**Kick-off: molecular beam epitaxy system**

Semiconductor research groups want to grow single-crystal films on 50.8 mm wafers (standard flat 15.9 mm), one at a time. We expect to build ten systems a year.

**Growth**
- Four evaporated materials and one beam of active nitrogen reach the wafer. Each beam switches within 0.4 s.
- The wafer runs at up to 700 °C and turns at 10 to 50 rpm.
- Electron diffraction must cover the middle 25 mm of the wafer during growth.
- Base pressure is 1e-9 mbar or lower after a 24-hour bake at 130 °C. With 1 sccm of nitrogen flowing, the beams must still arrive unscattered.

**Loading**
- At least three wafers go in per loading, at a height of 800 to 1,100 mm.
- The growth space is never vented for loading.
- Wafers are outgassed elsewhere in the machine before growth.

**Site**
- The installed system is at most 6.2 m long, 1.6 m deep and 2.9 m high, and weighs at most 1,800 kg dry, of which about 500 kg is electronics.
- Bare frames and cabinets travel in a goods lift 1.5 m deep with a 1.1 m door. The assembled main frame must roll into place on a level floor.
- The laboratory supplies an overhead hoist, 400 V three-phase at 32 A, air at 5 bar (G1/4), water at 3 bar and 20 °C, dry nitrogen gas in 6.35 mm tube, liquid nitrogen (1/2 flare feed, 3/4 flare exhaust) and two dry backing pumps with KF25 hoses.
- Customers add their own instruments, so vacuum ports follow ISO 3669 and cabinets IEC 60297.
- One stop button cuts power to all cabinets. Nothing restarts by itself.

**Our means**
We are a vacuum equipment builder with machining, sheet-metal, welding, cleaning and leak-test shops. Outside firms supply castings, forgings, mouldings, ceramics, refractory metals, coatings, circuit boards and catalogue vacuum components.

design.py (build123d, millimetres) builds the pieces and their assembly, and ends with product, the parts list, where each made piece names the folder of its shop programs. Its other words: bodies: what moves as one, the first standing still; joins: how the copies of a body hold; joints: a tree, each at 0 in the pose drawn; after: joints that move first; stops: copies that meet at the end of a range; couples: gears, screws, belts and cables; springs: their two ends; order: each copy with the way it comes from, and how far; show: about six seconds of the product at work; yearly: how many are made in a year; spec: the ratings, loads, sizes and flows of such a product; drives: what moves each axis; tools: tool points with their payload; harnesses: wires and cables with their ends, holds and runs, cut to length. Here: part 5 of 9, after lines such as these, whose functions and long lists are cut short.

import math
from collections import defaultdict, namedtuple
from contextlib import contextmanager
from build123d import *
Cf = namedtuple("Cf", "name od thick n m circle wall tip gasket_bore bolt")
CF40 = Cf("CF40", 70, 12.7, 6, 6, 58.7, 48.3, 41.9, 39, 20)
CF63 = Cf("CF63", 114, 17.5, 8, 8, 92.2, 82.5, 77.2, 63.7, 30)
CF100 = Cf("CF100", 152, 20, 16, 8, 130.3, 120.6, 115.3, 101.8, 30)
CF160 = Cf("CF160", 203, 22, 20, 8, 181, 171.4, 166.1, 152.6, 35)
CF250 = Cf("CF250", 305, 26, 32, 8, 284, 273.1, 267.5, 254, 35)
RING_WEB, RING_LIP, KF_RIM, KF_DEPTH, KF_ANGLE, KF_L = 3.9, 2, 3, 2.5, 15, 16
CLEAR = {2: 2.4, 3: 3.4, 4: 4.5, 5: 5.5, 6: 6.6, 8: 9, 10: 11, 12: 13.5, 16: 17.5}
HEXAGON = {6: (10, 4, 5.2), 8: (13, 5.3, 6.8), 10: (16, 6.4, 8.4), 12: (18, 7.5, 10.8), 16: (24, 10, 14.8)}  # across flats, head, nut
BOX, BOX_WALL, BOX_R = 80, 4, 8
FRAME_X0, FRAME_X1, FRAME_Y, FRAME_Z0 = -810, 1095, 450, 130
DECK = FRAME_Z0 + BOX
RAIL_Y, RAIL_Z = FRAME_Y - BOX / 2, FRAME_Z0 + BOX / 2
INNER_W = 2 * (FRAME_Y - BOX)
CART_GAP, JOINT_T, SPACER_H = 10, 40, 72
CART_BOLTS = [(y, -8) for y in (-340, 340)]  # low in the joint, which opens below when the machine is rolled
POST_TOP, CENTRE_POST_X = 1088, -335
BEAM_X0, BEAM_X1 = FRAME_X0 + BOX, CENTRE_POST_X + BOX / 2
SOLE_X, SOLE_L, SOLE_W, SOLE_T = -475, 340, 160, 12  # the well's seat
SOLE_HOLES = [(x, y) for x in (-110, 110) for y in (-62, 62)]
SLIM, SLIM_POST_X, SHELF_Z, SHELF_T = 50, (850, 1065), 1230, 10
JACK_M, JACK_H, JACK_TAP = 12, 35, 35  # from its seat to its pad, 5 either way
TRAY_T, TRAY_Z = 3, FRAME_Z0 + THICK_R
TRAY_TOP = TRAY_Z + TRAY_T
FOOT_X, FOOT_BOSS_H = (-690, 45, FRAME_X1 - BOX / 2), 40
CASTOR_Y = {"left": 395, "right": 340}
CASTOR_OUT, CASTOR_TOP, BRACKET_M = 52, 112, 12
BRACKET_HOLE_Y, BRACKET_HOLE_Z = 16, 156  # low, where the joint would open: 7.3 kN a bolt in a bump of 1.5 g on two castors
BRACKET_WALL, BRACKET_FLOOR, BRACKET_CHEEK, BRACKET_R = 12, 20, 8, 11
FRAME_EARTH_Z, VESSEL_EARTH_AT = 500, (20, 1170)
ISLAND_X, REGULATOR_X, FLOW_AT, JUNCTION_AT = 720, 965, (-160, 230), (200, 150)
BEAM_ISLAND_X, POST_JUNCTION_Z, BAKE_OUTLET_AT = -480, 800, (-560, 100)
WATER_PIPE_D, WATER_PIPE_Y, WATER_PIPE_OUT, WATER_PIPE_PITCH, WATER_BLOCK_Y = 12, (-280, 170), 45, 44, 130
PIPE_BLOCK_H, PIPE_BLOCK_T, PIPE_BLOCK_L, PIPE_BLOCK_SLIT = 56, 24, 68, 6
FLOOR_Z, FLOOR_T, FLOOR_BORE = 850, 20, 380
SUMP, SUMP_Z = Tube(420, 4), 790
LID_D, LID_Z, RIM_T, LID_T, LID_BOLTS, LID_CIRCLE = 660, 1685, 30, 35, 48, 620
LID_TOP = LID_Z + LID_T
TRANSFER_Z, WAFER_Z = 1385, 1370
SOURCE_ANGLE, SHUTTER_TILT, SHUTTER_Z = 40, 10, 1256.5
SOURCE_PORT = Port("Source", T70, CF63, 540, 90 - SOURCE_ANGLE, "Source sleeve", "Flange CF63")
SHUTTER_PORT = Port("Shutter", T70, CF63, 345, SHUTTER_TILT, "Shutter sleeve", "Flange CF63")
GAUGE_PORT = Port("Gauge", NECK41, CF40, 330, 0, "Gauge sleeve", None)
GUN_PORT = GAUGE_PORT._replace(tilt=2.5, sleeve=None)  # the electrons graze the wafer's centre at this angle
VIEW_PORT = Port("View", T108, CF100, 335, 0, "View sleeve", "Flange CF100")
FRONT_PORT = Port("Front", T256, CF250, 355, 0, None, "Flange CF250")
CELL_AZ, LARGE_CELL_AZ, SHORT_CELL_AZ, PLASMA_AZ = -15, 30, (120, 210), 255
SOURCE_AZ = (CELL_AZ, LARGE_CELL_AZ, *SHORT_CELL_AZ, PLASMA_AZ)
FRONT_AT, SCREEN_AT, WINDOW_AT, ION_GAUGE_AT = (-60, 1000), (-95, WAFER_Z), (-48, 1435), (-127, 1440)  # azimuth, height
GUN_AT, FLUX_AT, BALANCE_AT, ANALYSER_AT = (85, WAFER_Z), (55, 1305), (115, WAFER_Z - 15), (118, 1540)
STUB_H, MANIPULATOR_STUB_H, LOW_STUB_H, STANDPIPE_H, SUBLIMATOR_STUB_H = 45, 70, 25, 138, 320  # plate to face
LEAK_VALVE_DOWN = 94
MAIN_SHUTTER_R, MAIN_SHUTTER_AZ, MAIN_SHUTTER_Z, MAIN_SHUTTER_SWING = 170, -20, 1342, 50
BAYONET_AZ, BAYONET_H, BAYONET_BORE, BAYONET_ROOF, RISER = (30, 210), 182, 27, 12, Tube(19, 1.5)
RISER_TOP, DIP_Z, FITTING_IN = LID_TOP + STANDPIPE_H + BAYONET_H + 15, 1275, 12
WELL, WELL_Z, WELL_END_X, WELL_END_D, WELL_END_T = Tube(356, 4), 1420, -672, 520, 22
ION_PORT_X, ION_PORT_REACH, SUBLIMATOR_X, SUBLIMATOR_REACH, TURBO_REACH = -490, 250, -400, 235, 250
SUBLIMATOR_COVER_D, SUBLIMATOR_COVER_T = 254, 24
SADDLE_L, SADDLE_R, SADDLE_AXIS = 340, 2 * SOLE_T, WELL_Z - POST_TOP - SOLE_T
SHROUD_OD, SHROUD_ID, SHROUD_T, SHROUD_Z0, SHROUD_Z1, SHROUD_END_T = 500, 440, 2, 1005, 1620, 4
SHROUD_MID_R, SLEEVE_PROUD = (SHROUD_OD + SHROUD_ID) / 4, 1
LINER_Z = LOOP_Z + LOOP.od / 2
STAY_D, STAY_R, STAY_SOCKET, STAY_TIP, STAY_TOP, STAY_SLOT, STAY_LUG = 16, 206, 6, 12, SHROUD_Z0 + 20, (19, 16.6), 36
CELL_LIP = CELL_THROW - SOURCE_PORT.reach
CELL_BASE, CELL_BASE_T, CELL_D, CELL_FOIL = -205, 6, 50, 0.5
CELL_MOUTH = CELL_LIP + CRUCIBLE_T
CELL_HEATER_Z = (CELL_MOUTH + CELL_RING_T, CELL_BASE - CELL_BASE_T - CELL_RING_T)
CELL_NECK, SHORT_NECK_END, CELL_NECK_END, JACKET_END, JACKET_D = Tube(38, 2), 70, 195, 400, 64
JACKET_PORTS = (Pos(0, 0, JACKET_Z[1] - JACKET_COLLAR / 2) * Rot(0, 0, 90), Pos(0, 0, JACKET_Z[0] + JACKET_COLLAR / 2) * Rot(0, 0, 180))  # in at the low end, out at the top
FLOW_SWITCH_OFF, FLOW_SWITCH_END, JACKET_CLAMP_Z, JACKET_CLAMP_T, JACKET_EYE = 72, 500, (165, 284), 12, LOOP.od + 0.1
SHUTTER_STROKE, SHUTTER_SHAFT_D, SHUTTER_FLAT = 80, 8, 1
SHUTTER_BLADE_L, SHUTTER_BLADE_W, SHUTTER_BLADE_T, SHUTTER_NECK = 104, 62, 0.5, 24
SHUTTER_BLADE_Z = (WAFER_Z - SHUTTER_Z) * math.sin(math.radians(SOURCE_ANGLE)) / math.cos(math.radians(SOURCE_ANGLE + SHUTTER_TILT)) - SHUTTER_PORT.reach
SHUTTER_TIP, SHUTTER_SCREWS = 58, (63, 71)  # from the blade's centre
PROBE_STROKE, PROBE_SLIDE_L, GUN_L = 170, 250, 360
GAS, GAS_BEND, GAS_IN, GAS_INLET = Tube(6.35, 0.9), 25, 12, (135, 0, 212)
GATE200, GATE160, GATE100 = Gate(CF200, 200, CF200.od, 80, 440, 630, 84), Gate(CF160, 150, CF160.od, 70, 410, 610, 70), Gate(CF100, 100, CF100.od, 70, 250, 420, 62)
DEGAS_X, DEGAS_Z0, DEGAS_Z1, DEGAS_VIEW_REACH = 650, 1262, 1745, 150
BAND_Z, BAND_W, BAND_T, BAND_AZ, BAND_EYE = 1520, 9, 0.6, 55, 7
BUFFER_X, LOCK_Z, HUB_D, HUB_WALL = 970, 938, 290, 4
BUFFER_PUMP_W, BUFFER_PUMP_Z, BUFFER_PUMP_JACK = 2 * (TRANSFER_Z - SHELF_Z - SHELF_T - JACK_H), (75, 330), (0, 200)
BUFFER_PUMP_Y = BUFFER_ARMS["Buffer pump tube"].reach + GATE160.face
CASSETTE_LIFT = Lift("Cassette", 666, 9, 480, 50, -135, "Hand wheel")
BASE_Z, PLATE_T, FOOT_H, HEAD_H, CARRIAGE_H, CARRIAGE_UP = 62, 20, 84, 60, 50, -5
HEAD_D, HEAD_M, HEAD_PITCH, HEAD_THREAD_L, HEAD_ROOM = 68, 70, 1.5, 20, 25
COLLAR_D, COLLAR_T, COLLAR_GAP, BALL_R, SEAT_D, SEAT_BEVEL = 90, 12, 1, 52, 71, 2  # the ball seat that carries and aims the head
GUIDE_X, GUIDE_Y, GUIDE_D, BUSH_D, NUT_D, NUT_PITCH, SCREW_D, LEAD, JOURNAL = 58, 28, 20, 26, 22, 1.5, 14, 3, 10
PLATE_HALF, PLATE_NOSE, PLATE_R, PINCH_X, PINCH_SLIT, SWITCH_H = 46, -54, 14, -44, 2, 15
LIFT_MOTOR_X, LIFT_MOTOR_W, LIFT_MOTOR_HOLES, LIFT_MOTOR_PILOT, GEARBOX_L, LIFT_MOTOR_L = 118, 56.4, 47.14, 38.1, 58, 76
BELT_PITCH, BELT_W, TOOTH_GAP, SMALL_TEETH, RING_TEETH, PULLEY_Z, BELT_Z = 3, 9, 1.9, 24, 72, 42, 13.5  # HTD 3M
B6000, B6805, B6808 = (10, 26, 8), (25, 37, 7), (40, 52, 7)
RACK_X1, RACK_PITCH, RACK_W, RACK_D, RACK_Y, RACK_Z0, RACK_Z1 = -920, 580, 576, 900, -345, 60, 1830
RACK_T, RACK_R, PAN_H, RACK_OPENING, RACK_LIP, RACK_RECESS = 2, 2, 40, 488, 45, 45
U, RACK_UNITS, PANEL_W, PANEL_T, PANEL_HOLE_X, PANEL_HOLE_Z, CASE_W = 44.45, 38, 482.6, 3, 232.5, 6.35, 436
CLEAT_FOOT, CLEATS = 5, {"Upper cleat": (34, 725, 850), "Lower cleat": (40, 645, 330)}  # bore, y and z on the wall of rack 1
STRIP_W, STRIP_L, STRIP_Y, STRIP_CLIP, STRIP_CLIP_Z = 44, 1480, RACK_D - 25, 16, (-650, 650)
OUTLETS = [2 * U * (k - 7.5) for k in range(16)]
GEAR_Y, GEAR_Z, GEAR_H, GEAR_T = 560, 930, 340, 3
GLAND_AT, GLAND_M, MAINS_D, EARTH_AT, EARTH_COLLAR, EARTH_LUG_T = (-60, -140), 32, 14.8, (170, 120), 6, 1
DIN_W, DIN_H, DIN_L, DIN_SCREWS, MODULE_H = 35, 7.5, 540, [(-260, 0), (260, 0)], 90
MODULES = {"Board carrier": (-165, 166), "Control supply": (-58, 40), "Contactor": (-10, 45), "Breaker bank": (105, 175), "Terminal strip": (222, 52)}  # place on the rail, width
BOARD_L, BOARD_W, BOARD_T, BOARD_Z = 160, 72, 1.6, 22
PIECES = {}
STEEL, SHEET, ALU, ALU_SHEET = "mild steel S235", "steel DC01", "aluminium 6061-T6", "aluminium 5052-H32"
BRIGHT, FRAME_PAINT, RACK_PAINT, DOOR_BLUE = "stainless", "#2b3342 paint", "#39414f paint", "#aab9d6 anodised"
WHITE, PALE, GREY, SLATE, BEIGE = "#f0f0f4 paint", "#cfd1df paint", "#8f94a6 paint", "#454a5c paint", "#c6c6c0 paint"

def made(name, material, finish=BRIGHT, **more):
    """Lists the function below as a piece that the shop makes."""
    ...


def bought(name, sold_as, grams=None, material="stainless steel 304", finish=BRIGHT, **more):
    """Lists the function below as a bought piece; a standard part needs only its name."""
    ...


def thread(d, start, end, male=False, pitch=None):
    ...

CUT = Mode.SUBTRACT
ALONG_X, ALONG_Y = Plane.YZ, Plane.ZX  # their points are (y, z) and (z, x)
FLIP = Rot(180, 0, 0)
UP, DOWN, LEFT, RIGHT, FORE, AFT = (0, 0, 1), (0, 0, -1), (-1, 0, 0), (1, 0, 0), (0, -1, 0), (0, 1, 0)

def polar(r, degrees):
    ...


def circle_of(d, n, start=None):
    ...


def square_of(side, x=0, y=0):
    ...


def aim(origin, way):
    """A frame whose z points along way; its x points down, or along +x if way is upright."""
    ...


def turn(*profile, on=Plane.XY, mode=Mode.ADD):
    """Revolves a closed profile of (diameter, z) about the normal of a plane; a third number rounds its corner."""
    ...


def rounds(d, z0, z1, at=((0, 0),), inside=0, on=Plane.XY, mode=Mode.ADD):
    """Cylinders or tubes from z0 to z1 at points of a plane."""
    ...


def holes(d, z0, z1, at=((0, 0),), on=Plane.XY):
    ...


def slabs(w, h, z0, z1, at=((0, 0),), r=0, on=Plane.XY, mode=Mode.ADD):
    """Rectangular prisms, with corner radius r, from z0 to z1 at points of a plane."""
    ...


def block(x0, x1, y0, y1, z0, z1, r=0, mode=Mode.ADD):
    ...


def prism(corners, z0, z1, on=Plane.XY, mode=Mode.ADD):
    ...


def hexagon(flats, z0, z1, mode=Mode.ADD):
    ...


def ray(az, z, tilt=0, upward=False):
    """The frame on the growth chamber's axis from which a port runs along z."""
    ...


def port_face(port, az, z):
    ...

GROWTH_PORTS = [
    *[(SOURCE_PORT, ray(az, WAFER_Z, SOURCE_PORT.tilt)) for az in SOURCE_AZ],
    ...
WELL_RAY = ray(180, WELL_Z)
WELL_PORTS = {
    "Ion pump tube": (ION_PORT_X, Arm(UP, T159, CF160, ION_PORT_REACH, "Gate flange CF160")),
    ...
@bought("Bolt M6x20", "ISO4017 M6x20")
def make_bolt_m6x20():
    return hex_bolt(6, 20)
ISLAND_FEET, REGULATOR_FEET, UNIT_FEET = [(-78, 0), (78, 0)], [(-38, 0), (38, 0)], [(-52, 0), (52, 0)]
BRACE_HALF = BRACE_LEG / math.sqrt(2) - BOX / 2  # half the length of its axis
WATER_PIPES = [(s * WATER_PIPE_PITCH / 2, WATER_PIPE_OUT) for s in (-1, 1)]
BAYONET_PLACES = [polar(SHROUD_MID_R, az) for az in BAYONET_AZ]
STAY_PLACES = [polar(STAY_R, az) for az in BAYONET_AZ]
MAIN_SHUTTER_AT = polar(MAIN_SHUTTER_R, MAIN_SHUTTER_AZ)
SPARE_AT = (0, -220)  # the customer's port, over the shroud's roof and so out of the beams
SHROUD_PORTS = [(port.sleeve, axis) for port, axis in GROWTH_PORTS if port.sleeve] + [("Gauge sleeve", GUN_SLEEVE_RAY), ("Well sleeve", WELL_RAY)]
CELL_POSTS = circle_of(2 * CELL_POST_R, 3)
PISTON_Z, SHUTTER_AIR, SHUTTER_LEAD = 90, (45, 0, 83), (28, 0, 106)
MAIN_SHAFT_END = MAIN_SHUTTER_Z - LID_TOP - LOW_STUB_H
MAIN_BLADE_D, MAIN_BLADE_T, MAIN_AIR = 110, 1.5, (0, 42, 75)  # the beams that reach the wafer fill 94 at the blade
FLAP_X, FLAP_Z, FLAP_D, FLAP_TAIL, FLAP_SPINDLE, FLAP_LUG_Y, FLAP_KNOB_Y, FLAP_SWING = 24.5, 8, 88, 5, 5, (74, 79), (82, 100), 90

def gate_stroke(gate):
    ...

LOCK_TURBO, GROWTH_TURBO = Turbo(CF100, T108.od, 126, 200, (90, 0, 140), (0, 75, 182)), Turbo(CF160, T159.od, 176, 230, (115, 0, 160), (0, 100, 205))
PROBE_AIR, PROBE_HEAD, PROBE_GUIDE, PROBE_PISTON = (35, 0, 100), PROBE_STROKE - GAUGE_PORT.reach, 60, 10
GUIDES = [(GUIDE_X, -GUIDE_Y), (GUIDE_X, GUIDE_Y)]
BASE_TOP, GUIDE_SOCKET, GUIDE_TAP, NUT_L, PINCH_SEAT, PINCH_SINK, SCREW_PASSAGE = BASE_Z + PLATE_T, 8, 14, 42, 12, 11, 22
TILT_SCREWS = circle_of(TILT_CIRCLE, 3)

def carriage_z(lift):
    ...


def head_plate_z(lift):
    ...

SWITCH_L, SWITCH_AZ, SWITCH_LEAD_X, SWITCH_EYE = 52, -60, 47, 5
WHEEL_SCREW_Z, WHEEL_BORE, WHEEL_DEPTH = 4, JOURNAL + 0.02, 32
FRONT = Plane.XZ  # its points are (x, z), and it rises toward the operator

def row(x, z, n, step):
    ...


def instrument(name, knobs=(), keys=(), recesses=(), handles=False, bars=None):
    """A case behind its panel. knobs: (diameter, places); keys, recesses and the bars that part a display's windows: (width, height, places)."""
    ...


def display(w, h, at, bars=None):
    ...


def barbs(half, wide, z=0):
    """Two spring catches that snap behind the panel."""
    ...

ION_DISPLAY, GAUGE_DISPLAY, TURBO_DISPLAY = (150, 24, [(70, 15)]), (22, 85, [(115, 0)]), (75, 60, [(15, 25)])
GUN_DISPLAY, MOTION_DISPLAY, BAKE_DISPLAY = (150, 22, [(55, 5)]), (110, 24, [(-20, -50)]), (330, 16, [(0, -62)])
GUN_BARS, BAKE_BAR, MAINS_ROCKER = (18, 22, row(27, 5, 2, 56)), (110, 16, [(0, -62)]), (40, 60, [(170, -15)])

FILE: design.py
@bought("Motion controller display", PIECES["Motion controller"]["bought"], 30, "PC", "black plastic")
def make_motion_controller_display():
    return display(*MOTION_DISPLAY)


@bought("RF generator", "RF generator, 19 inch 3U, 13.56 MHz 600 W, N jack", 14000, "steel", SLATE)
def make_rf_generator():
    return instrument("RF generator", [(22, [(-150, 15), (-110, -20)])], [(14, 100, [(-40, 0)])], [(5, 100, row(0, 0, 16, 13))])


@bought("Heater supply", "DC heater supply, 19 inch 3U, 30 V 30 A", 12000, "steel", SLATE)
def make_heater_supply():
    return instrument("Heater supply", [(18, row(-160, -10, 2, 45))], [MAINS_ROCKER], [(130, 60, [(50, 10)])])


@bought("Ion pump controller", "ion pump controller, 19 inch 3U, 7 kV 200 W", 8000, "steel", PALE)
def make_ion_pump_controller():
    return instrument("Ion pump controller", [(12, [(-130, -25)])], [(16, 12, row(0, -25, 5, 30)), (24, 14, [(-80, -25)]), MAINS_ROCKER], [ION_DISPLAY])


@bought("Ion pump controller display", PIECES["Ion pump controller"]["bought"], 30, "PC", "black plastic")
def make_ion_pump_controller_display():
    return display(*ION_DISPLAY)


@bought("Gauge controller", "vacuum gauge controller, 19 inch 3U, 230 V 120 W", 5000, "steel", PALE)
def make_gauge_controller():
    return instrument("Gauge controller", [(12, [(-130, -25)])], [(36, 16, [(0, 0)]), (24, 14, [(-80, -25)]), MAINS_ROCKER], [GAUGE_DISPLAY])


@bought("Gauge controller display", PIECES["Gauge controller"]["bought"], 30, "PC", "black plastic")
def make_gauge_controller_display():
    return display(*GAUGE_DISPLAY)


@bought("Turbo controller", "twin turbopump controller, 19 inch 4U, 230 V 700 W", 7000, "steel", PALE)
def make_turbo_controller():
    return instrument("Turbo controller", keys=[(20, 18, [(75, z) for z in (0, 25, 50)]), (20, 14, row(-180, -65, 5, 90))], recesses=[TURBO_DISPLAY])


@bought("Turbo controller display", PIECES["Turbo controller"]["bought"], 30, "PC", "#5f86b4 plastic")
def make_turbo_controller_display():
    return display(*TURBO_DISPLAY)


@bought("Bake supply", "bake-out and sublimation supply with enable input, 19 inch 4U, 230 V 3 kW", 18000, "steel", BEIGE)
def make_bake_supply():
    return instrument("Bake supply", [(14, row(80, 60, 2, 35))], recesses=[BAKE_DISPLAY, (4, 80, row(-170, 5, 10, 13) + row(50, 5, 10, 13))], handles=True, bars=BAKE_BAR)


@bought("Bake supply display", PIECES["Bake supply"]["bought"], 30, "PC", "black plastic")
def make_bake_supply_display():
    return display(*BAKE_DISPLAY, BAKE_BAR)


@bought("Analyser controller", "gas analyser and quartz balance readout, 19 inch 4U, 230 V 100 W", 6000, "steel", PALE)
def make_analyser_controller():
    return instrument("Analyser controller", [(14, [(-65, -25)])], [(230, 150, [(0, 0)])])


@bought("Gas controller", "mass flow readout, 19 inch 3U, 230 V 40 W", 3500, "steel", WHITE)
def make_gas_controller():
    return instrument("Gas controller", [(18, [(-185, -25), (35, -20)])])


@bought("Deflection supply", "two-axis beam deflection supply, 19 inch 4U, 230 V 120 W", 8000, "steel", PALE)
def make_deflection_supply():
    return instrument("Deflection supply", [(d, [(x, -U), (x, U)]) for d, x in ((30, -95), (12, -20), (12, 40), (18, 130))], recesses=[(CASE_W, 2, [(0, 0)])])


@bought("Gun supply", "high-voltage gun supply, 19 inch 2U, 25 kV 150 W, deep receptacle with interlocked nut", 9000, "steel", BEIGE)
def make_gun_supply():
    return instrument("Gun supply", [(12, row(-140, 0, 3, 36))], recesses=[GUN_DISPLAY], handles=True, bars=GUN_BARS)


@bought("Gun supply display", PIECES["Gun supply"]["bought"], 30, "PC", "black plastic")
def make_gun_supply_display():
    return display(*GUN_DISPLAY, GUN_BARS)


@bought("Computer", "industrial computer, 19 inch 3U, 230 V 300 W", 11000, "steel", SLATE)
def make_computer():
    return instrument("Computer", keys=[(50, 100, [(150, 0)])], recesses=[(5, 90, row(-190, 0, 12, 13)), (110, 26, [(40, 25), (40, -15)])])


# ---------------------------------------------------------------- switchgear; z from the plate, y up
@bought("Power strip", "upright power strip, 400 V 3 x 16 A, 16 outlets C13 and C19 on alternating phases, clip-in", 2400, "aluminium", "black anodised")
def make_power_strip():
    """The origin lies on the rack's post."""
    with BuildPart() as strip:
        slabs(STRIP_W, STRIP_L, RACK_T, RACK_T + STRIP_W, on=FRONT)
        slabs(24, 32, -STRIP_W / 2 - 2, 0, [(-RACK_T - STRIP_W / 2, z) for z in OUTLETS], 2, ALONG_X)
        for z in STRIP_CLIP_Z:
            slabs(STRIP_CLIP - 0.4, STRIP_CLIP - 0.4, -12, RACK_T, [(0, z)], on=FRONT)
            barbs(STRIP_CLIP / 2, 10, z)
    return strip.part


@made("Switchgear plate", SHEET, RACK_PAINT, threads=[thread(GLAND_M, (*GLAND_AT, 0), (*GLAND_AT, -GEAR_T), pitch=1.5)])
def make_switchgear_plate():
    with BuildPart() as plate:
        slabs(RACK_W - 2 * RACK_T, GEAR_H, -GEAR_T, 0, r=3)
        holes(6, -GEAR_T, 0, DIN_SCREWS)
        holes(GLAND_M, -GEAR_T, 0, [GLAND_AT])
    return plate.part


@bought("DIN rail", "top-hat rail EN 60715, 35 x 7.5, 540 long", 190, "zinc steel", "zinc steel")
def make_din_rail():
    half = [(13.5, 0), (13.5, DIN_H - 1), (DIN_W / 2, DIN_H - 1), (DIN_W / 2, DIN_H), (12.5, DIN_H), (12.5, 1)]
    with BuildPart() as rail:
        prism(half + [(-y, z) for y, z in reversed(half)], -DIN_L / 2, DIN_L / 2, ALONG_X)
        holes(CLEAR[6], 0, 1, DIN_SCREWS)
    return rail.part


def module_base(name, high):
    """A housing whose foot snaps over the rail's lips; gives its width."""
    wide, lip = MODULES[name][1], DIN_W / 2
    slabs(wide, MODULE_H, DIN_H, high)
    for s in (-1, 1):
        prism([(s * y, z) for y, z in ((lip, DIN_H), (lip, DIN_H - 1), (lip - 0.6, DIN_H - 1), (lip + 1, 2), (lip + 2, 2), (lip + 2, DIN_H))], -wide / 2, wide / 2, ALONG_X)
    return wide


def module(name, high, poles):
    with BuildPart() as unit:
        wide = module_base(name, 52)
        slabs(wide, 45, 52, high)
        slabs(wide / poles - 4, 10, high, high + 5, row((wide / poles - wide) / 2, 0, poles, wide / poles))
    return unit.part


@bought("Breaker bank", "circuit breakers on a comb busbar, three 3-pole C16 and one C6, 400 V", 1150, "PC", "white plastic")
def make_breaker_bank():
    return module("Breaker bank", 76, 10)


@bought("Contactor", "contactor, 3 poles 400 V 25 A, coil 24 V 4 W", 420, "PC", "grey plastic")
def make_contactor():
    return module("Contactor", 100, 1)


@bought("Control supply", "DIN rail power supply, 230 V to 24 V 2.5 A", 300, "PC", "grey plastic")
def make_control_supply():
    return module("Control supply", 105, 1)


TERMINAL_H, BOND_Y, BOND_PITCH = 54, -10, 8


@bought("Terminal strip", "bridged terminal blocks 6 mm2 for DIN rail, 5 neutral and 10 earth ways, 41 A", 190, "PA6", "grey plastic")
def make_terminal_strip():
    blocks = module("Terminal strip", TERMINAL_H, 6)
    with BuildPart() as strip:
        add(blocks)
        holes(5, TERMINAL_H - 1, TERMINAL_H, [(BOND_PITCH * (k - 1.5), BOND_Y) for k in range(4)])
    return strip.part


@bought("Board carrier", "DIN rail carrier for boards of 72 x 160", 130, "PVC", "green plastic")
def make_board_carrier():
    edge, top = BOARD_W / 2, BOARD_Z + BOARD_T
    with BuildPart() as carrier:
        module_base("Board carrier", top)
        slabs(BOARD_L + 0.2, BOARD_W + 0.2, BOARD_Z, top, mode=CUT)
        slabs(BOARD_L - 3, BOARD_W - 3, DIN_H + 3, top, mode=CUT)
        for s in (-1, 1):
            prism([(s * (edge - 0.5), top), (s * (edge + 2), top), (s * (edge + 2), top + 3), (s * (edge + 1), top + 3)], -BOARD_L / 3, BOARD_L / 3, ALONG_X)
    return carrier.part


# One contact of the stop button trips the main breaker, and with it all three racks; the other drops RUN, which only the reset button latches again.
# Bake and sublimator need RUN and good vacuum in growth chamber and buffer. The contactor also needs water and no heater too hot, and after a trip the reset button.
# The lock is pumped down by three permits in series: SHUT, from the door, frees the roughing valve; ROUGHED, under 0.1 mbar by the Pirani, lets the pump gate open;
# LOCK_FREE, under 1e-6 mbar by the cold cathode, frees the lock gate and the cassette. With the rod out, the transfer gate stays open and the lifts only creep.
# By the end switches, the lock gate shuts only with the cassette lift at the top, and the lock is vented or roughed only with both its gates shut, and never both at once.
# The turbopump's backing is shut off while the lock is roughed. The stage stays at growth height or above while the quartz balance is in.
BOARD_PLUGS = {
    "supply": ("+24V", "0V"), "stop": ("FUSED", "ARMED"), "water": ("FUSED", "WATER"), "door": ("FUSED", "DOOR"), "rod": ("FUSED", "ROD"),
    "vacuum": ("RUN", "PUMPED", "SHUT", "ROUGHED", "LOCK_FREE"), "coil": ("HEAT", "0V"), "lamps": ("DOOR", "0V", "ROD", "0V"), "display": ("FUSED", "0V", "PUMPED", "COOLED", "HEAT"),
    "enable": ("RUN", "SHUT", "ROUGHED", "LOCK_FREE", "WAY_FREE", "0V"), "limit": ("PANEL", "0V", "COOLED", "SAFE"), "reset": ("ARMED", "RUN", "SAFE", "HEAT"), "bake": ("PUMPED", "0V", "PUMPED", "0V"),
}


@made("Interlock board", "FR4", "green plastic")
def make_interlock_board():
    with BuildPart() as board:
        slabs(BOARD_L, BOARD_W, 0, BOARD_T)
    return board.part


@bought("Mains gland", "cable gland M32 x 1.5 for cable of 15", 30, "PA6", "grey plastic", threads=[thread(GLAND_M, (0, 0, 0), (0, 0, -10), True, 1.5)])
def make_mains_gland():
    with BuildPart() as gland:
        turn((0, -10), (GLAND_M, -10), (GLAND_M, 24), (24, 30), (0, 30))
        hexagon(36, 0, 6)
        hexagon(36, 12, 22)
        holes(MAINS_D, -10, 30)
    return gland.part


@bought("Earth stud", "weld-on earth terminal M6 with collar, lock washer and nut", 12)
def make_earth_stud():
    """The nut clamps the ring terminal on the collar; washer and nut are drawn in one with the stud"""
    washer = EARTH_COLLAR + EARTH_LUG_T
    with BuildPart() as stud:
        turn((0, 0), (25, 0), (25, EARTH_COLLAR / 2), (14, EARTH_COLLAR / 2), (14, EARTH_COLLAR), (6, EARTH_COLLAR), (6, 18), (0, 18))
        rounds(12, washer, washer + 1.6)
        hexagon(HEXAGON[6][0], washer + 1.6, washer + 1.6 + HEXAGON[6][2])
    return stud.part


def cleat(name):
    """Carries the heaters' heavy loom, which runs along z; its foot lies toward +x."""
    d = CLEATS[name][0]
    wall = d / 2 + CLEAT_FOOT
    with BuildPart() as clamp:
        rounds(d + 6, -8, 8)
        block(wall - 3, wall, -30, 30, -8, 8)
        block(-d / 2 - 14, 0, -3, 3, -8, 8)
        holes(d, -8, 8)
        block(-d, 0, -0.5, 0.5, -8, 8, mode=CUT)
        rounds(7, -6, 6, [(0, -d / 2 - 9)], on=ALONG_Y)  # its closing screw
    return clamp.part


@bought("Upper cleat", "hinged cable clamp 34 with liner and weld foot", 70)
def make_upper_cleat():
    return cleat("Upper cleat")


@bought("Lower cleat", "hinged cable clamp 40 with liner and weld foot", 80)
def make_lower_cleat():
    return cleat("Lower cleat")


# Each rack from the top down: piece and height in units; None is an open air gap.
# The lower gun supply and the second channels of two cell supplies are spares.
RACK_LAYOUT = [
    [("Controller panel", 7), (None, 1), ("Cell supply", 2), (None, 1), ("Cell supply", 2), (None, 1), ("Cell supply", 2),
     ("Motion controller", 5), ("RF generator", 3), (None, 1), ("Heater supply", 3), (None, 1), ("Heater supply", 3), ("Vent panel", 6)],
    [("Blank panel 2U", 2), ("Ion pump controller", 3), ("Ion pump controller", 3), ("Gauge controller", 3), ("Turbo controller", 4), ("Blank panel 5U", 5),
     ("Mains panel", 5), ("Bake supply", 4), ("Interlock panel", 4), (None, 1), ("Bake supply", 4)],
    [("Blank panel 2U", 2), ("Blank panel 2U", 2), ("Blank panel 4U", 4), (None, 1), ("Analyser controller", 4), ("Gas controller", 3), ("Deflection supply", 4), (None, 1),
     ("Gun supply", 2), (None, 1), ("Blank panel 3U", 3), ("Blank panel 3U", 3), ("Blank panel 3U", 3), ("Gun supply", 2), ("Computer", 3)],
]


# ================================================================ putting it together
# Each call below places a copy and notes its body, its joins and its step in the order of assembly.
PLACES, BODIES = defaultdict(list), defaultdict(list, frame=[])
JOINS, JOINTS, STOPS, COUPLES, DRIVES, SPRINGS, TOOLS, MATES, ORDER = ([] for _ in range(9))
BENCHES = [ORDER]
HOME = Location()


def spot(at, *local):
    return [round(v, 4) for v in (at * Pos(*(local or (0, 0, 0)))).position]


def heading(at, local=UP):
    return [round(v, 7) for v in (at * Pos(*local)).position - at.position]


def place_of(copy):
    piece, _, number = copy.rpartition("-")
    return PLACES[piece][int(number) - 1]


def lay(piece, at, body="frame", **joins):
    """One copy; each keyword is a join to a copy, or to a list of copies."""
    PLACES[piece].append(at)
    name = f"{piece}-{len(PLACES[piece])}"
    BODIES[body].append(name)
    for kind, others in joins.items():
        JOINS.extend([name, other, kind] for other in ([others] if isinstance(others, str) else others))
    return name


def step(names, way, travel):
    BENCHES[-1].append({"put": names, "from": list(way), "travel": travel} if BENCHES[-1] else {"put": names})
    return names


def fit(piece, at, travel=40, way=UP, body="frame", **joins):
    """One copy in a step of its own; it comes from way, in its own frame."""
    return step([lay(piece, at, body, **joins)], heading(at, way), travel)[0]


def fit_unit(pieces, at, travel=40, way=UP):
    """The parts of one bought unit, as {piece: body}."""
    return step([lay(piece, at, body) for piece, body in pieces.items()], heading(at, way), travel)


def by_way_of(*moves):
    """The last step comes in by several straight moves, given from its place outward."""
    BENCHES[-1][-1] = {"put": BENCHES[-1][-1]["put"], "path": [list(move) for move in moves]}


def shank(piece):
    return int(PIECES[piece]["bought"].rpartition("x")[2])


def screws(piece, at, points=((0, 0),), body="frame", clear=1):
    """A pattern of screws whose heads bear on the plane at."""
    return step([lay(piece, at * Pos(*p), body) for p in points], heading(at), shank(piece) + clear)


def bolt_ring(piece, at, circle, count, body="frame", out=None):
    """The bolts round a neck go in one by one, each from its own side."""
    for p, aside in zip(circle_of(circle, count), circle_of(2 * (out or min(circle / 8, 16)), count)):
        screws(piece, at, [p], body)
        by_way_of(heading(at, (0, 0, shank(piece) + 1)), heading(at, aside))


@contextmanager
def bench(name, way=UP, travel=100):
    """What is fitted inside is built aside, and then put in as one."""
    BENCHES.append([])
    yield
    steps = BENCHES.pop()
    first = not BENCHES[-1]
    BENCHES[-1] += [{"group": name, "steps": steps}, {"put": ["@" + name]} if first else {"put": ["@" + name], "from": list(way), "travel": travel}]


def joint(name, kind, at, axis, span=None, on="frame", **more):
    """A joint moves the body of its own name."""
    JOINTS.append({"name": name, "type": kind, "on": on, "moves": name, "at": spot(at), "axis": heading(at, axis), **({"range": list(span)} if span else {}), **more})


def drive(name, by, rated, speed):
    """Neither a stepper nor an air cylinder can be overloaded."""
    DRIVES.append({"joint": name, "by": by, "rated": rated, "peak": rated, "speed": speed, "brake": False})


def stops(name, moving, *ends):
    STOPS.extend({"joint": name, "at": value, "between": [moving, fixed]} for value, fixed in ends)


def seal(cf, face, body="frame"):
    """Gives the face of the mating flange."""
    if isinstance(cf, Cf):
        fit(f"Gasket {cf.name}", face, 5, body=body)
        return face
    fit(f"Centring ring {cf.name}", face * Pos(0, 0, RING_WEB / 2), 8)
    return face * Pos(0, 0, RING_WEB)


def clamp_on(kf, port, face, piece, turned, **joins):
    """Centring ring, bought unit and clamp on a KF port."""
    unit = fit(piece, seal(kf, face), **joins)
    clamp = lay(f"Clamp {kf.name}", face * Pos(0, 0, RING_WEB / 2) * Rot(0, 0, turned), clamp=[port, unit])
    BENCHES[-1].append({"put": [clamp], "in_place": "opened"})
    return unit


def bolts(cf, face, body="frame", **more):
    bolt_ring(f"Bolt M{cf.m}x{cf.bolt}", face * Pos(0, 0, cf.thick), cf.circle, cf.n, body, **more)


def mount(cf, face, pieces, travel=40, **more):
    """Gasket, bought unit and bolts on a port."""
    seal(cf, face)
    names = fit_unit(pieces if isinstance(pieces, dict) else dict.fromkeys(pieces, "frame"), face, travel)
    bolts(cf, face, **more)
    return names


def window(cf, face, piece):
    mount(cf, face, [piece, piece + " glass"])


def shuttered_window(name, face, piece, side=1):
    """side: 1 with the spindle below the middle, -1 above it."""
    port, _, blade = mount(CF100, face, {piece: "frame", piece + " glass": "frame", piece + " flap": name})
    joint(name, "hinge", face * Pos(side * FLAP_X, FLAP_LUG_Y[0], FLAP_Z), (0, -side, 0), (0, FLAP_SWING), holds_by=[port, blade])
    stops(name, blade, (0, port), (FLAP_SWING, port))


def weld_port(tube, flange, axis, reach, wall, mate=None, travel=120):
    """Welds a tube into a wall and a flange onto the tube, and gives the flange's face."""
    face = axis * Pos(0, 0, reach)
    name = fit(flange, face * FLIP, 20, DOWN, weld=fit(tube, axis, travel, weld=wall))
    if mate:
        MATES.append([name, f"{mate.name} flange", spot(face), heading(face)])
    return face


def weld_nipple(nipple, axis, reach, plate, mate=None):
    face = axis * Pos(0, 0, reach)
    name = fit(nipple, face * FLIP, 20, DOWN, weld=plate)
    if mate:
        MATES.append([name, f"{mate.name} flange", spot(face), heading(face)])
    return face


def gate_valve(name, gate, face, turned, is_open, **more):
    """Bolts a gate valve to a port and gives its far face."""
    size, stroke, near = gate.cf.name, gate_stroke(gate), seal(gate.cf, face)
    at = near * Rot(0, 0, turned)
    body = lay(f"Gate body {size}", at)
    plate = lay(f"Gate plate {size}", at * Pos(0, stroke * is_open), name)
    step([body, plate], heading(at), 40)
    bolts(gate.cf, face * FLIP, **more)
    span = (-stroke, 0) if is_open else (0, stroke)
    joint(name, "slide", at * Pos(0, gate.bonnet, gate.face / 2), AFT, span)
    stops(name, plate, *[(end, body) for end in span])
    drive(name, [body, plate], 1500 if gate is GATE200 else 900, 50)  # bores of 63 and 50 at 5 bar
    return near * Pos(0, 0, gate.face)


# ---------------------------------------------------------------- frame
def feet_under(rail, xs, y):
    for x in xs:
        fit("Foot boss", Pos(x, y, FRAME_Z0 - FOOT_BOSS_H), way=DOWN, weld=rail)


def end_fittings(rail, at, side):
    """Tube plugs, outriggers and castors of an end rail."""
    for s in (-1, 1):
        fit("Rail plug", at * Pos(0, s * FRAME_Y) * Rot(-90 * s, 0, 0), press=rail)
        bracket = at * Pos(BOX / 2, s * CASTOR_Y[side], CASTOR_TOP - RAIL_Z)
        fit("Castor bracket", bracket, way=RIGHT)
        screws("Bolt M12x25", bracket * ALONG_X.offset(BRACKET_WALL).location, [(t * BRACKET_HOLE_Y, BRACKET_HOLE_Z - CASTOR_TOP) for t in (-1, 1)])
        castor = Pos(*spot(bracket, CASTOR_OUT, 0, 0)) * Rot(0, 0, -60)
        fit_unit({"Castor housing": "frame", "Castor wheel": "frame"}, castor, 30, DOWN)  # they swivel and roll once the feet are wound up


def screw_on(piece, at, feet):
    fit(piece, at, 100)
    screws("Screw M6x12", at * Pos(0, 0, 6), feet, clear=200)


def build_frame():
    left_at, right_at = Pos(FRAME_X0 + BOX / 2, 0, RAIL_Z) * Rot(0, 0, 180), Pos(FRAME_X1 - BOX / 2, 0, RAIL_Z)
    lengthwise, crosswise, post_x = Rot(0, 90, 0), Pos(0, -INNER_W / 2) * Rot(-90, 0, 0), FRAME_X0 + BOX / 2
    with bench("growth cart"):
        left = fit("Left end rail", left_at)
        rails = [fit("Growth rail", Pos(BEAM_X0, s * RAIL_Y, RAIL_Z) * lengthwise, weld=left) for s in (-1, 1)]
        cross = fit("Cross rail", Pos(CENTRE_POST_X, 0, RAIL_Z) * crosswise, 100, FORE, weld=rails)
        fit("Tapped joint bar", Pos(-(CART_GAP + JOINT_T) / 2, 0, RAIL_Z), 100, weld=rails)
        for name in ("Well tray", "Growth tray"):
            fit(name, Pos(0, 0, TRAY_Z), 100, weld=[*rails, cross])
        posts = [fit("Corner post", Pos(post_x, s * RAIL_Y, DECK), weld=left) for s in (-1, 1)]
        fit("Earth stud", aim((FRAME_X0, RAIL_Y, FRAME_EARTH_Z), LEFT), weld=posts[1])
        top = fit("Cross rail", Pos(post_x, 0, POST_TOP - BOX / 2) * crosswise, 100, FORE, weld=posts)
        centre = fit("Centre post", Pos(CENTRE_POST_X, 0, DECK), weld=cross)
        beam = fit("Well beam", Pos(BEAM_X0, 0, POST_TOP - BOX / 2) * lengthwise, 100, LEFT, weld=[top, centre])
        fit("Beam pad", Pos(SOLE_X, 0, POST_TOP), weld=beam)
        for s, rail, post in zip((-1, 1), rails, posts):
            middle = BRACE_HALF / math.sqrt(2)
            fit("Brace", Pos(BEAM_X0 + middle, s * RAIL_Y, DECK + middle) * Rot(0, -45, 0), 100, RIGHT, weld=[rail, post])
            feet_under(rail, FOOT_X[:1], s * RAIL_Y)
        for s, post in zip((-1, 1), posts):
            fit("Post plug", Pos(post_x, s * RAIL_Y, POST_TOP), press=post)
            fit("Levelling foot", Pos(FOOT_X[0], s * RAIL_Y), 30, DOWN)
        end_fittings(left, left_at, "left")
        screw_on("Valve island", aim((BEAM_ISLAND_X, BOX / 2, POST_TOP - BOX / 2), AFT) * Rot(0, 0, -90), ISLAND_FEET)
        screw_on("Junction box", aim((CENTRE_POST_X, BOX / 2, POST_JUNCTION_Z), AFT) * Rot(0, 0, 180), UNIT_FEET)
    fit("Cart spacer", Pos(0, 0, RAIL_Z) * ALONG_X.location)
    with bench("buffer cart", RIGHT):
        right = fit("Right end rail", right_at)
        rails = [fit("Buffer rail", Pos(CART_GAP / 2, -RAIL_Y, RAIL_Z) * lengthwise, way=DOWN, weld=right), fit("Service rail", Pos(0, RAIL_Y, RAIL_Z), way=LEFT, weld=right)]
        fit("Joint bar", Pos((CART_GAP + JOINT_T) / 2, 0, RAIL_Z), 100, weld=rails)
        fit("Buffer tray", Pos(0, 0, TRAY_Z), 100, weld=[*rails, right])
        posts = [fit("Slim post", Pos(x, RAIL_Y, DECK), weld=under) for x, under in zip(SLIM_POST_X, (rails[1], right))]
        shelf = Pos(BUFFER_X, BUFFER_PUMP_Y, SHELF_Z)
        fit("Pump shelf", shelf, weld=posts)
        for s, rail in zip((-1, 1), rails):
            feet_under(rail, FOOT_X[1:2], s * RAIL_Y)
            feet_under(right, FOOT_X[2:], s * RAIL_Y)
        step([lay("Levelling foot", Pos(x, s * RAIL_Y)) for x in FOOT_X[1:] for s in (-1, 1)], DOWN, 30)
        fit("Jack screw", shelf * Pos(*BUFFER_PUMP_JACK, SHELF_T + JACK_H) * FLIP, way=DOWN)
        end_fittings(right, right_at, "right")
    screws("Bolt M16x70", Pos(CART_GAP / 2 + JOINT_T, 0, RAIL_Z) * ALONG_X.location, CART_BOLTS)


def build_services():
    screw_on("Valve island", Pos(ISLAND_X, RAIL_Y, DECK), ISLAND_FEET)
    screw_on("Air regulator", Pos(REGULATOR_X, RAIL_Y, DECK), REGULATOR_FEET)
    screw_on("Junction box", Pos(*JUNCTION_AT, TRAY_TOP), UNIT_FEET)
    screw_on("Bake outlet", Pos(*BAKE_OUTLET_AT, TRAY_TOP), UNIT_FEET)
    band = lay("Cable band", Pos(DEGAS_X, 0, BAND_Z) * Rot(0, 0, BAND_AZ), clamp="Degas shell-1")
    BENCHES[-1].append({"put": [band], "in_place": "opened"})
    with bench("water pipes", RIGHT):
        first = fit("Pipe block", Pos(FRAME_X1, -WATER_BLOCK_Y, RAIL_Z))
        pipes = step([lay("Water pipe", Pos(FRAME_X1 + x, 0, RAIL_Z + z) * Rot(-90, 0, 0), clamp=first) for z, x in WATER_PIPES], AFT, 200)
        fit("Pipe block", Pos(FRAME_X1, WATER_BLOCK_Y, RAIL_Z), 80, AFT, clamp=pipes)
    screws("Bolt M6x65", aim((FRAME_X1 + PIPE_BLOCK_H, 0, RAIL_Z), RIGHT), [(0, -WATER_BLOCK_Y), (0, WATER_BLOCK_Y)])


# ---------------------------------------------------------------- growth chamber
def build_growth_vessel():
    """Gives the faces of the well's ports, by tube."""
    with bench("growth vessel", UP, 1000):
        shell = fit("Growth shell", HOME)
        tried = set()
        for port, axis in GROWTH_PORTS:
            mate = None if port.cf in tried else port.cf
            if port.flange:
                weld_port(f"{port.name} tube", port.flange, axis, port.reach, shell, mate)
            else:
                weld_nipple(f"{port.name} nipple", axis, port.reach, shell, mate)
            tried.add(port.cf)
        well = fit("Well shell", WELL_RAY, 150, weld=shell)
        faces = {name: weld_port(name, arm.flange, aim((x, 0, WELL_Z), arm.way), arm.reach, well) for name, (x, arm) in WELL_PORTS.items() if arm.flange}
        axis = aim((SUBLIMATOR_X, 0, WELL_Z), FORE)
        tube = fit("Sublimator tube", axis, 120, weld=well)
        with bench("sublimator cover", FORE, SUBLIMATOR_REACH):
            cover = fit("Sublimator cover", axis * Pos(0, 0, SUBLIMATOR_REACH), weld=tube)
            fit("Sublimator screen", axis, way=DOWN, weld=cover)
        faces["Sublimator stub"] = weld_port("Sublimator stub", "Flange CF40", axis * Pos(0, 0, SUBLIMATOR_REACH + SUBLIMATOR_COVER_T), SUBLIMATOR_STUB_H, cover)
        saddle = fit("Well saddle", Pos(SOLE_X, 0, POST_TOP + SOLE_T), way=DOWN, weld=well)
        fit("Earth stud", aim((SOLE_X - SADDLE_L / 2, *VESSEL_EARTH_AT), LEFT), weld=saddle)
        end = aim((WELL_END_X, 0, WELL_Z), LEFT)
        fit("Burst disc", end * Pos(0, 0, WELL_END_T), weld=fit("Well end", end, weld=well))
        with bench("growth floor", DOWN, 180):
            plate = fit("Sump plate", Pos(0, 0, SUMP_Z))
            floor = fit("Growth floor", Pos(0, 0, FLOOR_Z), weld=[shell, fit("Sump wall", HOME, weld=plate)])
            with bench("liner", UP, 130):
                fit("Liner tray", Pos(0, 0, LINER_Z), weld=fit("Water loop", HOME, weld=plate))
            step([lay("Shroud stay", Pos(*p, FLOOR_Z + FLOOR_T - STAY_SOCKET), weld=floor) for p in STAY_PLACES], UP, 60)
        fit("Growth rim", Pos(0, 0, LID_Z), weld=shell)
        face = gate_valve("turbo gate", GATE160, faces["Turbo tube"], 90, True)
        pump = mount(CF160, face, ["Growth turbopump"])[0]
        MATES.append([pump, "KF25 flange", spot(face, *GROWTH_TURBO.outlet), heading(face, RIGHT)])
    screws("Bolt M12x25", Pos(SOLE_X, 0, POST_TOP + 2 * SOLE_T), SOLE_HOLES)
    return faces


def build_lid():
    """The lid with cryoshroud and main shutter; gives the manipulator's face."""
    fit("Wire seal", Pos(0, 0, LID_Z))
    with bench("lid", UP, 750):
        lid = fit("Growth lid", Pos(0, 0, LID_Z))
        centre = weld_port("Manipulator stub", "Flange CF160", Pos(0, 0, LID_TOP), MANIPULATOR_STUB_H, lid, CF160)
        shutter = weld_nipple("Low nipple", Pos(*MAIN_SHUTTER_AT, LID_TOP) * Rot(0, 0, MAIN_SHUTTER_AZ), LOW_STUB_H, lid)
        spare = weld_nipple("Low nipple", Pos(*SPARE_AT, LID_TOP), LOW_STUB_H, lid, CF40)
        stands = [fit("Standpipe", Pos(*p, LID_TOP), weld=lid) for p in BAYONET_PLACES]
        with bench("cryoshroud", DOWN, 400):
            inner = fit("Shroud inner skin", HOME)
            foot = fit("Shroud foot ring", Pos(0, 0, SHROUD_Z0), way=DOWN, weld=inner)
            outer = fit("Shroud outer skin", HOME, 650, weld=foot)
            for name, axis in SHROUD_PORTS:
                if name == "Source sleeve":
                    fit(name, axis, 320, braze=[inner, outer])
                else:
                    fit(name, axis, 150, weld=[inner, outer])
            roof = fit("Shroud roof", Pos(0, 0, SHROUD_Z1), weld=[inner, outer])
            risers = [fit(tube, Pos(*p, SHROUD_Z1), SHROUD_Z1 - SHROUD_Z0, weld=roof) for tube, p in zip(("Nitrogen dip tube", "Nitrogen riser"), BAYONET_PLACES)]
        for p, stand, riser in zip(BAYONET_PLACES, stands, risers):
            fit("Bayonet", Pos(*p, LID_TOP + STANDPIPE_H), 210, weld=[stand, riser])
        for fitting, az, riser in zip(("Feed coupling", "Vent elbow"), BAYONET_AZ, risers):
            fit(fitting, Rot(0, 0, az) * Pos(SHROUD_MID_R, 0, RISER_TOP - FITTING_IN), crimp=riser)  # a compression fitting
        mount(CF40, spare, ["Blank flange CF40"])
        parts = {"Main shutter feedthrough": "frame", "Main shutter actuator": "frame", "Main shutter shaft": "main shutter"}
        case, _, shaft = mount(CF40, shutter, parts, 420)
        blade = shutter * Pos(0, 0, MAIN_SHAFT_END)
        fit("Main shutter blade", blade, body="main shutter")
        by_way_of((0, 0, -8), (-40, 8, 0), (0, 0, WELL_Z - MAIN_SHUTTER_Z + 8), (-SHROUD_OD, 0, 0))
        screws("Button screw M4x8", blade * Pos(0, 0, -MAIN_BLADE_T) * FLIP, body="main shutter")
        by_way_of((0, 0, -10), (*polar(-MAIN_SHUTTER_R, MAIN_SHUTTER_AZ), 0), (0, 0, SHROUD_Z0 - MAIN_SHUTTER_Z))
        joint("main shutter", "hinge", shutter, UP, (0, MAIN_SHUTTER_SWING))
        drive("main shutter", [case, shaft], 0.8, 180)
    bolt_ring("Bolt M10x45", Pos(0, 0, LID_Z - RIM_T) * FLIP, LID_CIRCLE, LID_BOLTS)
    return centre


CELL_BUILDS = {
    CELL_AZ: ("Cell neck", "Cell feedthrough", CELL_NECK_END),
    LARGE_CELL_AZ: ("Long neck", "Long feedthrough", JACKET_END),
    **dict.fromkeys(SHORT_CELL_AZ, ("Cell nipple", "Short feedthrough", SHORT_NECK_END)),
}


def build_cell(az):
    face, large = port_face(SOURCE_PORT, az, WAFER_Z), az == LARGE_CELL_AZ
    body, feedthrough, end = CELL_BUILDS[az]
    seal(CF63, face)
    with bench(f"cell {az % 360}", heading(face), 10 - CELL_LIP):
        neck = fit(body, face)
        if large:
            jacket = fit("Cell jacket", face, end, DOWN, weld=neck)
            _, outlet = (fit("Jacket elbow", face * port, 20, RIGHT, weld=jacket) for port in JACKET_PORTS)
        flange = neck if az in SHORT_CELL_AZ else fit("Cell flange", face, way=DOWN, weld=neck)
        socket = fit(feedthrough, face, end + 240, weld=neck)
        posts = step([lay("Cell post", face * Pos(*p), press=flange) for p in CELL_POSTS], heading(face, DOWN), 20)
        base = fit("Cell base", face * Pos(0, 0, CELL_BASE), way=DOWN, press=posts)
        fit("Heater ring", face * Pos(0, 0, CELL_HEATER_Z[1]), way=DOWN)
        fit("Cell heater", face, way=DOWN, crimp=socket)
        shield = fit("Cell shield", face, 130, DOWN, weld=base)  # tantalum is welded under argon
        mouth = fit("Cell ring", face * Pos(0, 0, CELL_MOUTH), way=DOWN, weld=shield)
        fit("Crucible", face * Pos(0, 0, CELL_LIP), 100, DOWN, rests=mouth)
        fit("Cell plug", face * Pos(0, 0, end + 36), press=socket)  # plugged on and held by its coupling ring
    if large:
        by_way_of(heading(face, (0, 0, 10 - CELL_LIP)), heading(face, (0, 150, 0)), (0, 500, 0))
    bolts(CF63, face)
    if large:
        build_flow_switch(face, outlet)


def build_flow_switch(face, outlet):
    upper, lower = (face * Pos(0, 0, z) for z in JACKET_CLAMP_Z)
    fit("Jacket clamp", upper)
    by_way_of(heading(face, (0, 0, 30)), heading(face, (-60, 0, 0)))
    with bench("flow switch"):
        fit("Flow switch", face * Pos(-FLOW_SWITCH_OFF, 0), crimp=outlet)  # a compression fitting
        fit("Jacket clamp", lower, 230)
    by_way_of(heading(face, (0, 0, FITTING_IN + 1)), heading(face, (-60, 0, 0)))
    for clamp in (upper, lower):
        screws("Set screw", clamp * ALONG_Y.offset(JACKET_D / 2 + 5).location, [(JACKET_CLAMP_T / 2, 0)], clear=8)


def build_plasma(face):
    source, _ = mount(CF63, face, ["Plasma source", "Matching box"], 10 - CELL_LIP)
    line = fit("Gas line", HOME, crimp=source)  # compression fittings at both ends
    by_way_of(heading(face, (GAS_IN + 6, 0, 0)), (-90, 0, 0), (0, -480, 0), (0, 0, 80), (0, -300, 0))
    at = Pos(*FLOW_AT, TRAY_TOP)
    fit("Flow controller", at, crimp=line)
    by_way_of((0, GAS_IN + 2, 0), (0, 0, 100))
    screws("Screw M6x12", at * Pos(0, 0, 6), UNIT_FEET, clear=130)

def build_shutter(number, az):
    face, name = port_face(SHUTTER_PORT, az, SHUTTER_Z), f"shutter {number}"
    seal(CF63, face)
    with bench(f"{name} with blade", heading(face), 300):
        case, shaft = fit_unit({"Shutter actuator": "frame", "Shutter shaft": name}, face)
        blade = face * Pos(-SHUTTER_FLAT, 0, SHUTTER_BLADE_Z) * Rot(0, -90, 0)
        fit("Shutter blade", blade, body=name)
        screws("Screw M3x5", blade * Pos(0, 0, SHUTTER_BLADE_T), [(x, 0) for x in SHUTTER_SCREWS], name)
    bolts(CF63, face, out=90 if az == SHORT_CELL_AZ[0] else None)  # the rear one stands beside the turbo gate
    joint(name, "slide", face * Pos(0, 0, PISTON_Z / 2), UP, (0, SHUTTER_STROKE))
    stops(name, shaft, (0, case), (SHUTTER_STROKE, case))
    drive(name, [case, shaft], 150, 300)  # bore 25 at 5 bar, less bellows and air load


def build_growth_ports(well):
    for number, az in enumerate(SOURCE_AZ, 1):
        build_shutter(number, az)
        if az == PLASMA_AZ:
            build_plasma(port_face(SOURCE_PORT, az, WAFER_Z))
        else:
            build_cell(az)

    shuttered_window("screen shutter", port_face(VIEW_PORT, *SCREEN_AT), "Diffraction screen", -1)
    shuttered_window("window shutter", port_face(VIEW_PORT, *WINDOW_AT), "Viewport CF100")
    mount(CF63, ray(*ION_GAUGE_AT, SHUTTER_TILT, upward=True) * Pos(0, 0, SHUTTER_PORT.reach), ["Ion gauge"], 100)
    for name, at, slide, head in (("flux gauge", FLUX_AT, "Flux gauge slide", "Flux gauge probe"), ("quartz balance", BALANCE_AT, "Quartz balance slide", "Quartz balance")):
        face = port_face(GAUGE_PORT, *at)
        case, probe = mount(CF40, face, {slide: "frame", head: name}, 200, out=50)
        joint(name, "slide", face * Pos(0, 0, PROBE_GUIDE / 2), DOWN, (0, PROBE_STROKE))
        stops(name, probe, (0, case), (PROBE_STROKE, case))
        drive(name, [case, probe], 150, 50)
    mount(CF40, port_face(GUN_PORT, *GUN_AT), ["Diffraction gun"], 280, out=50)
    mount(CF40, port_face(GAUGE_PORT, *ANALYSER_AT), ["Gas analyser"], 280)

    face = port_face(FRONT_PORT, *FRONT_AT)
    seal(CF250, face)
    with bench("front cover", heading(face)):
        cover = fit("Front cover", face)
        sight = weld_nipple("Sight nipple", face * Pos(0, 0, CF250.thick), STUB_H, cover)
        gas = weld_nipple("Gas nipple", face * Pos(LEAK_VALVE_DOWN, 0, CF250.thick), STUB_H, cover)
    bolts(CF250, face)
    window(CF63, sight, "Filter viewport")
    mount(CF40, gas, ["Leak valve"])

    mount(CF40, well["Sublimator stub"], ["Sublimation pump"], 530)
    face = gate_valve("ion pump gate", GATE160, well["Ion pump tube"], 180, True, out=60)
    mount(CF160, face, ["Ion pump body", "Ion pump magnet"], 100)


# ---------------------------------------------------------------- lifts
def fit_bearing(size, at, inner, outer, travel=40, way=UP):
    """inner and outer: the ring's body, and the copy that it is pressed on or in."""
    rings = [lay(f"Bearing {size} {side}", at, body, press=seat or []) for side, (body, seat) in (("inner", inner), ("outer", outer))]
    return step(rings, heading(at, way), travel)


def fit_on_shaft(piece, at, body, way, hub=JOURNAL / 2 + 5):
    name = fit(piece, at, 35, way, body)
    screws("Set screw", at * ALONG_X.offset(hub).location, [(0, WHEEL_SCREW_Z)], body)
    return name


def fit_wheel(lift, at):
    fit_on_shaft(lift.wheel, at * Pos(GUIDE_X, 0, head_plate_z(lift) + PLATE_T + 1), f"{lift.name.lower()} screw", UP)


def build_lift(lift, at, flange):
    """The bellows, its guides and its drive, on a flange; gives the bellows head."""
    title = lift.name.lower()
    body, screw_body, motor_body = f"{title} lift", f"{title} screw", f"{title} motor"
    low, top = carriage_z(lift), head_plate_z(lift)
    screw_at, motor_at = at * Pos(GUIDE_X, 0), at * Pos(LIFT_MOTOR_X, 0)

    foot = fit("Lift foot", at, weld=flange)
    folds = fit(f"{lift.name} bellows", at * Pos(0, 0, FOOT_H), weld=foot)
    head = fit("Bellows head", at * Pos(0, 0, FOOT_H + lift.bellows), body=body)
    SPRINGS.append({"copy": folds, "from": ["frame", spot(at, 0, 0, FOOT_H)], "to": [body, spot(at, 0, 0, FOOT_H + lift.bellows)]})
    with bench(f"{title} drive", UP, top):
        base = fit("Lift base", at * Pos(0, 0, BASE_Z), clamp=foot)
        guides = step([lay(f"{lift.name} guide", at * Pos(*p), press=base) for p in GUIDES], UP, 30)
        lower, _ = fit_bearing(6000, screw_at * Pos(0, 0, BASE_TOP - B6000[2]), (screw_body, None), ("frame", base))
        gearbox, _, shaft = fit_unit({"Lift gearbox": "frame", "Lift motor": "frame", "Lift motor shaft": motor_body}, motor_at * Pos(0, 0, BASE_TOP), 50)
        screws("Screw M5x30", motor_at * Pos(0, 0, BASE_Z) * FLIP, square_of(LIFT_MOTOR_HOLES))
        switch_at = at * Pos(*GUIDES[0]) * Rot(0, 0, SWITCH_AZ)
        low_switch = fit("Limit switch", switch_at * Pos(0, 0, low - lift.down - SWITCH_H), top, clamp=guides[0])
        screw, nut = step([lay(f"{lift.name} screw", screw_at, screw_body, press=lower), lay("Lead nut", screw_at * Pos(0, 0, low), body)], UP, top)
        with bench(f"{title} carriage", UP, lift.up + 130):
            carriage = fit("Carriage", at * Pos(0, 0, low), body=body)
            step([lay("Guide bush", at * Pos(*p, low), body, press=carriage) for p in GUIDES], UP, 60)
        driven = fit_on_shaft("Lift pulley", screw_at * Pos(0, 0, PULLEY_Z) * Rot(0, 0, 90), screw_body, DOWN)
        driver = fit_on_shaft("Lift pulley", motor_at * Pos(0, 0, PULLEY_Z), motor_body, DOWN)
        band = lay("Lift belt", screw_at * Pos(0, 0, PULLEY_Z + BELT_Z))
        BENCHES[-1].append({"put": [band], "in_place": "wound"})  # the endless belt goes on with its pulleys
    screws("Screw M6x25", at * ALONG_Y.offset(PINCH_SEAT).location, [(BASE_Z + PLATE_T / 2, PINCH_X)])
    seat = at * Pos(0, 0, low + CARRIAGE_H)
    fit("Tilt collar", seat, lift.up + 80, body=body)
    screws("Screw M4x25", seat * Pos(0, 0, COLLAR_GAP + COLLAR_T), TILT_SCREWS, body)
    high_switch = fit("Limit switch", switch_at * Pos(0, 0, top - HEAD_ROOM + SWITCH_H) * FLIP, way=DOWN, clamp=guides[0])
    with bench(f"{title} head plate", UP, 60):
        plate = fit("Head plate", at * Pos(0, 0, top))
        fit_bearing(6000, screw_at * Pos(0, 0, top), (screw_body, screw), ("frame", plate), way=DOWN)
    screws("Screw M8x20", at * Pos(0, 0, top + PLATE_T), GUIDES)

    joint(body, "slide", screw_at * Pos(0, GUIDE_Y, low + CARRIAGE_H / 2), UP, (-lift.down, lift.up), **({"after": {"lock gate": gate_stroke(GATE200)}} if lift is CASSETTE_LIFT else {}))
    joint(screw_body, "hinge", screw_at * Pos(0, 0, BASE_TOP), UP)
    joint(motor_body, "hinge", motor_at * Pos(0, 0, BASE_TOP), UP)
    stops(body, carriage, (-lift.down, low_switch), (lift.up, high_switch))
    COUPLES.append({"follows": screw_body, "drive": body, "ratio": -360 / LEAD, "between": [screw, nut], "unit": True})
    COUPLES.append({"follows": motor_body, "drive": screw_body, "between": [driver, driven], "belt": band})
    drive(body, [gearbox, shaft], 1200, 6)  # 2 N m through the belt, screw efficiency 0.3; the screw locks itself
    return head
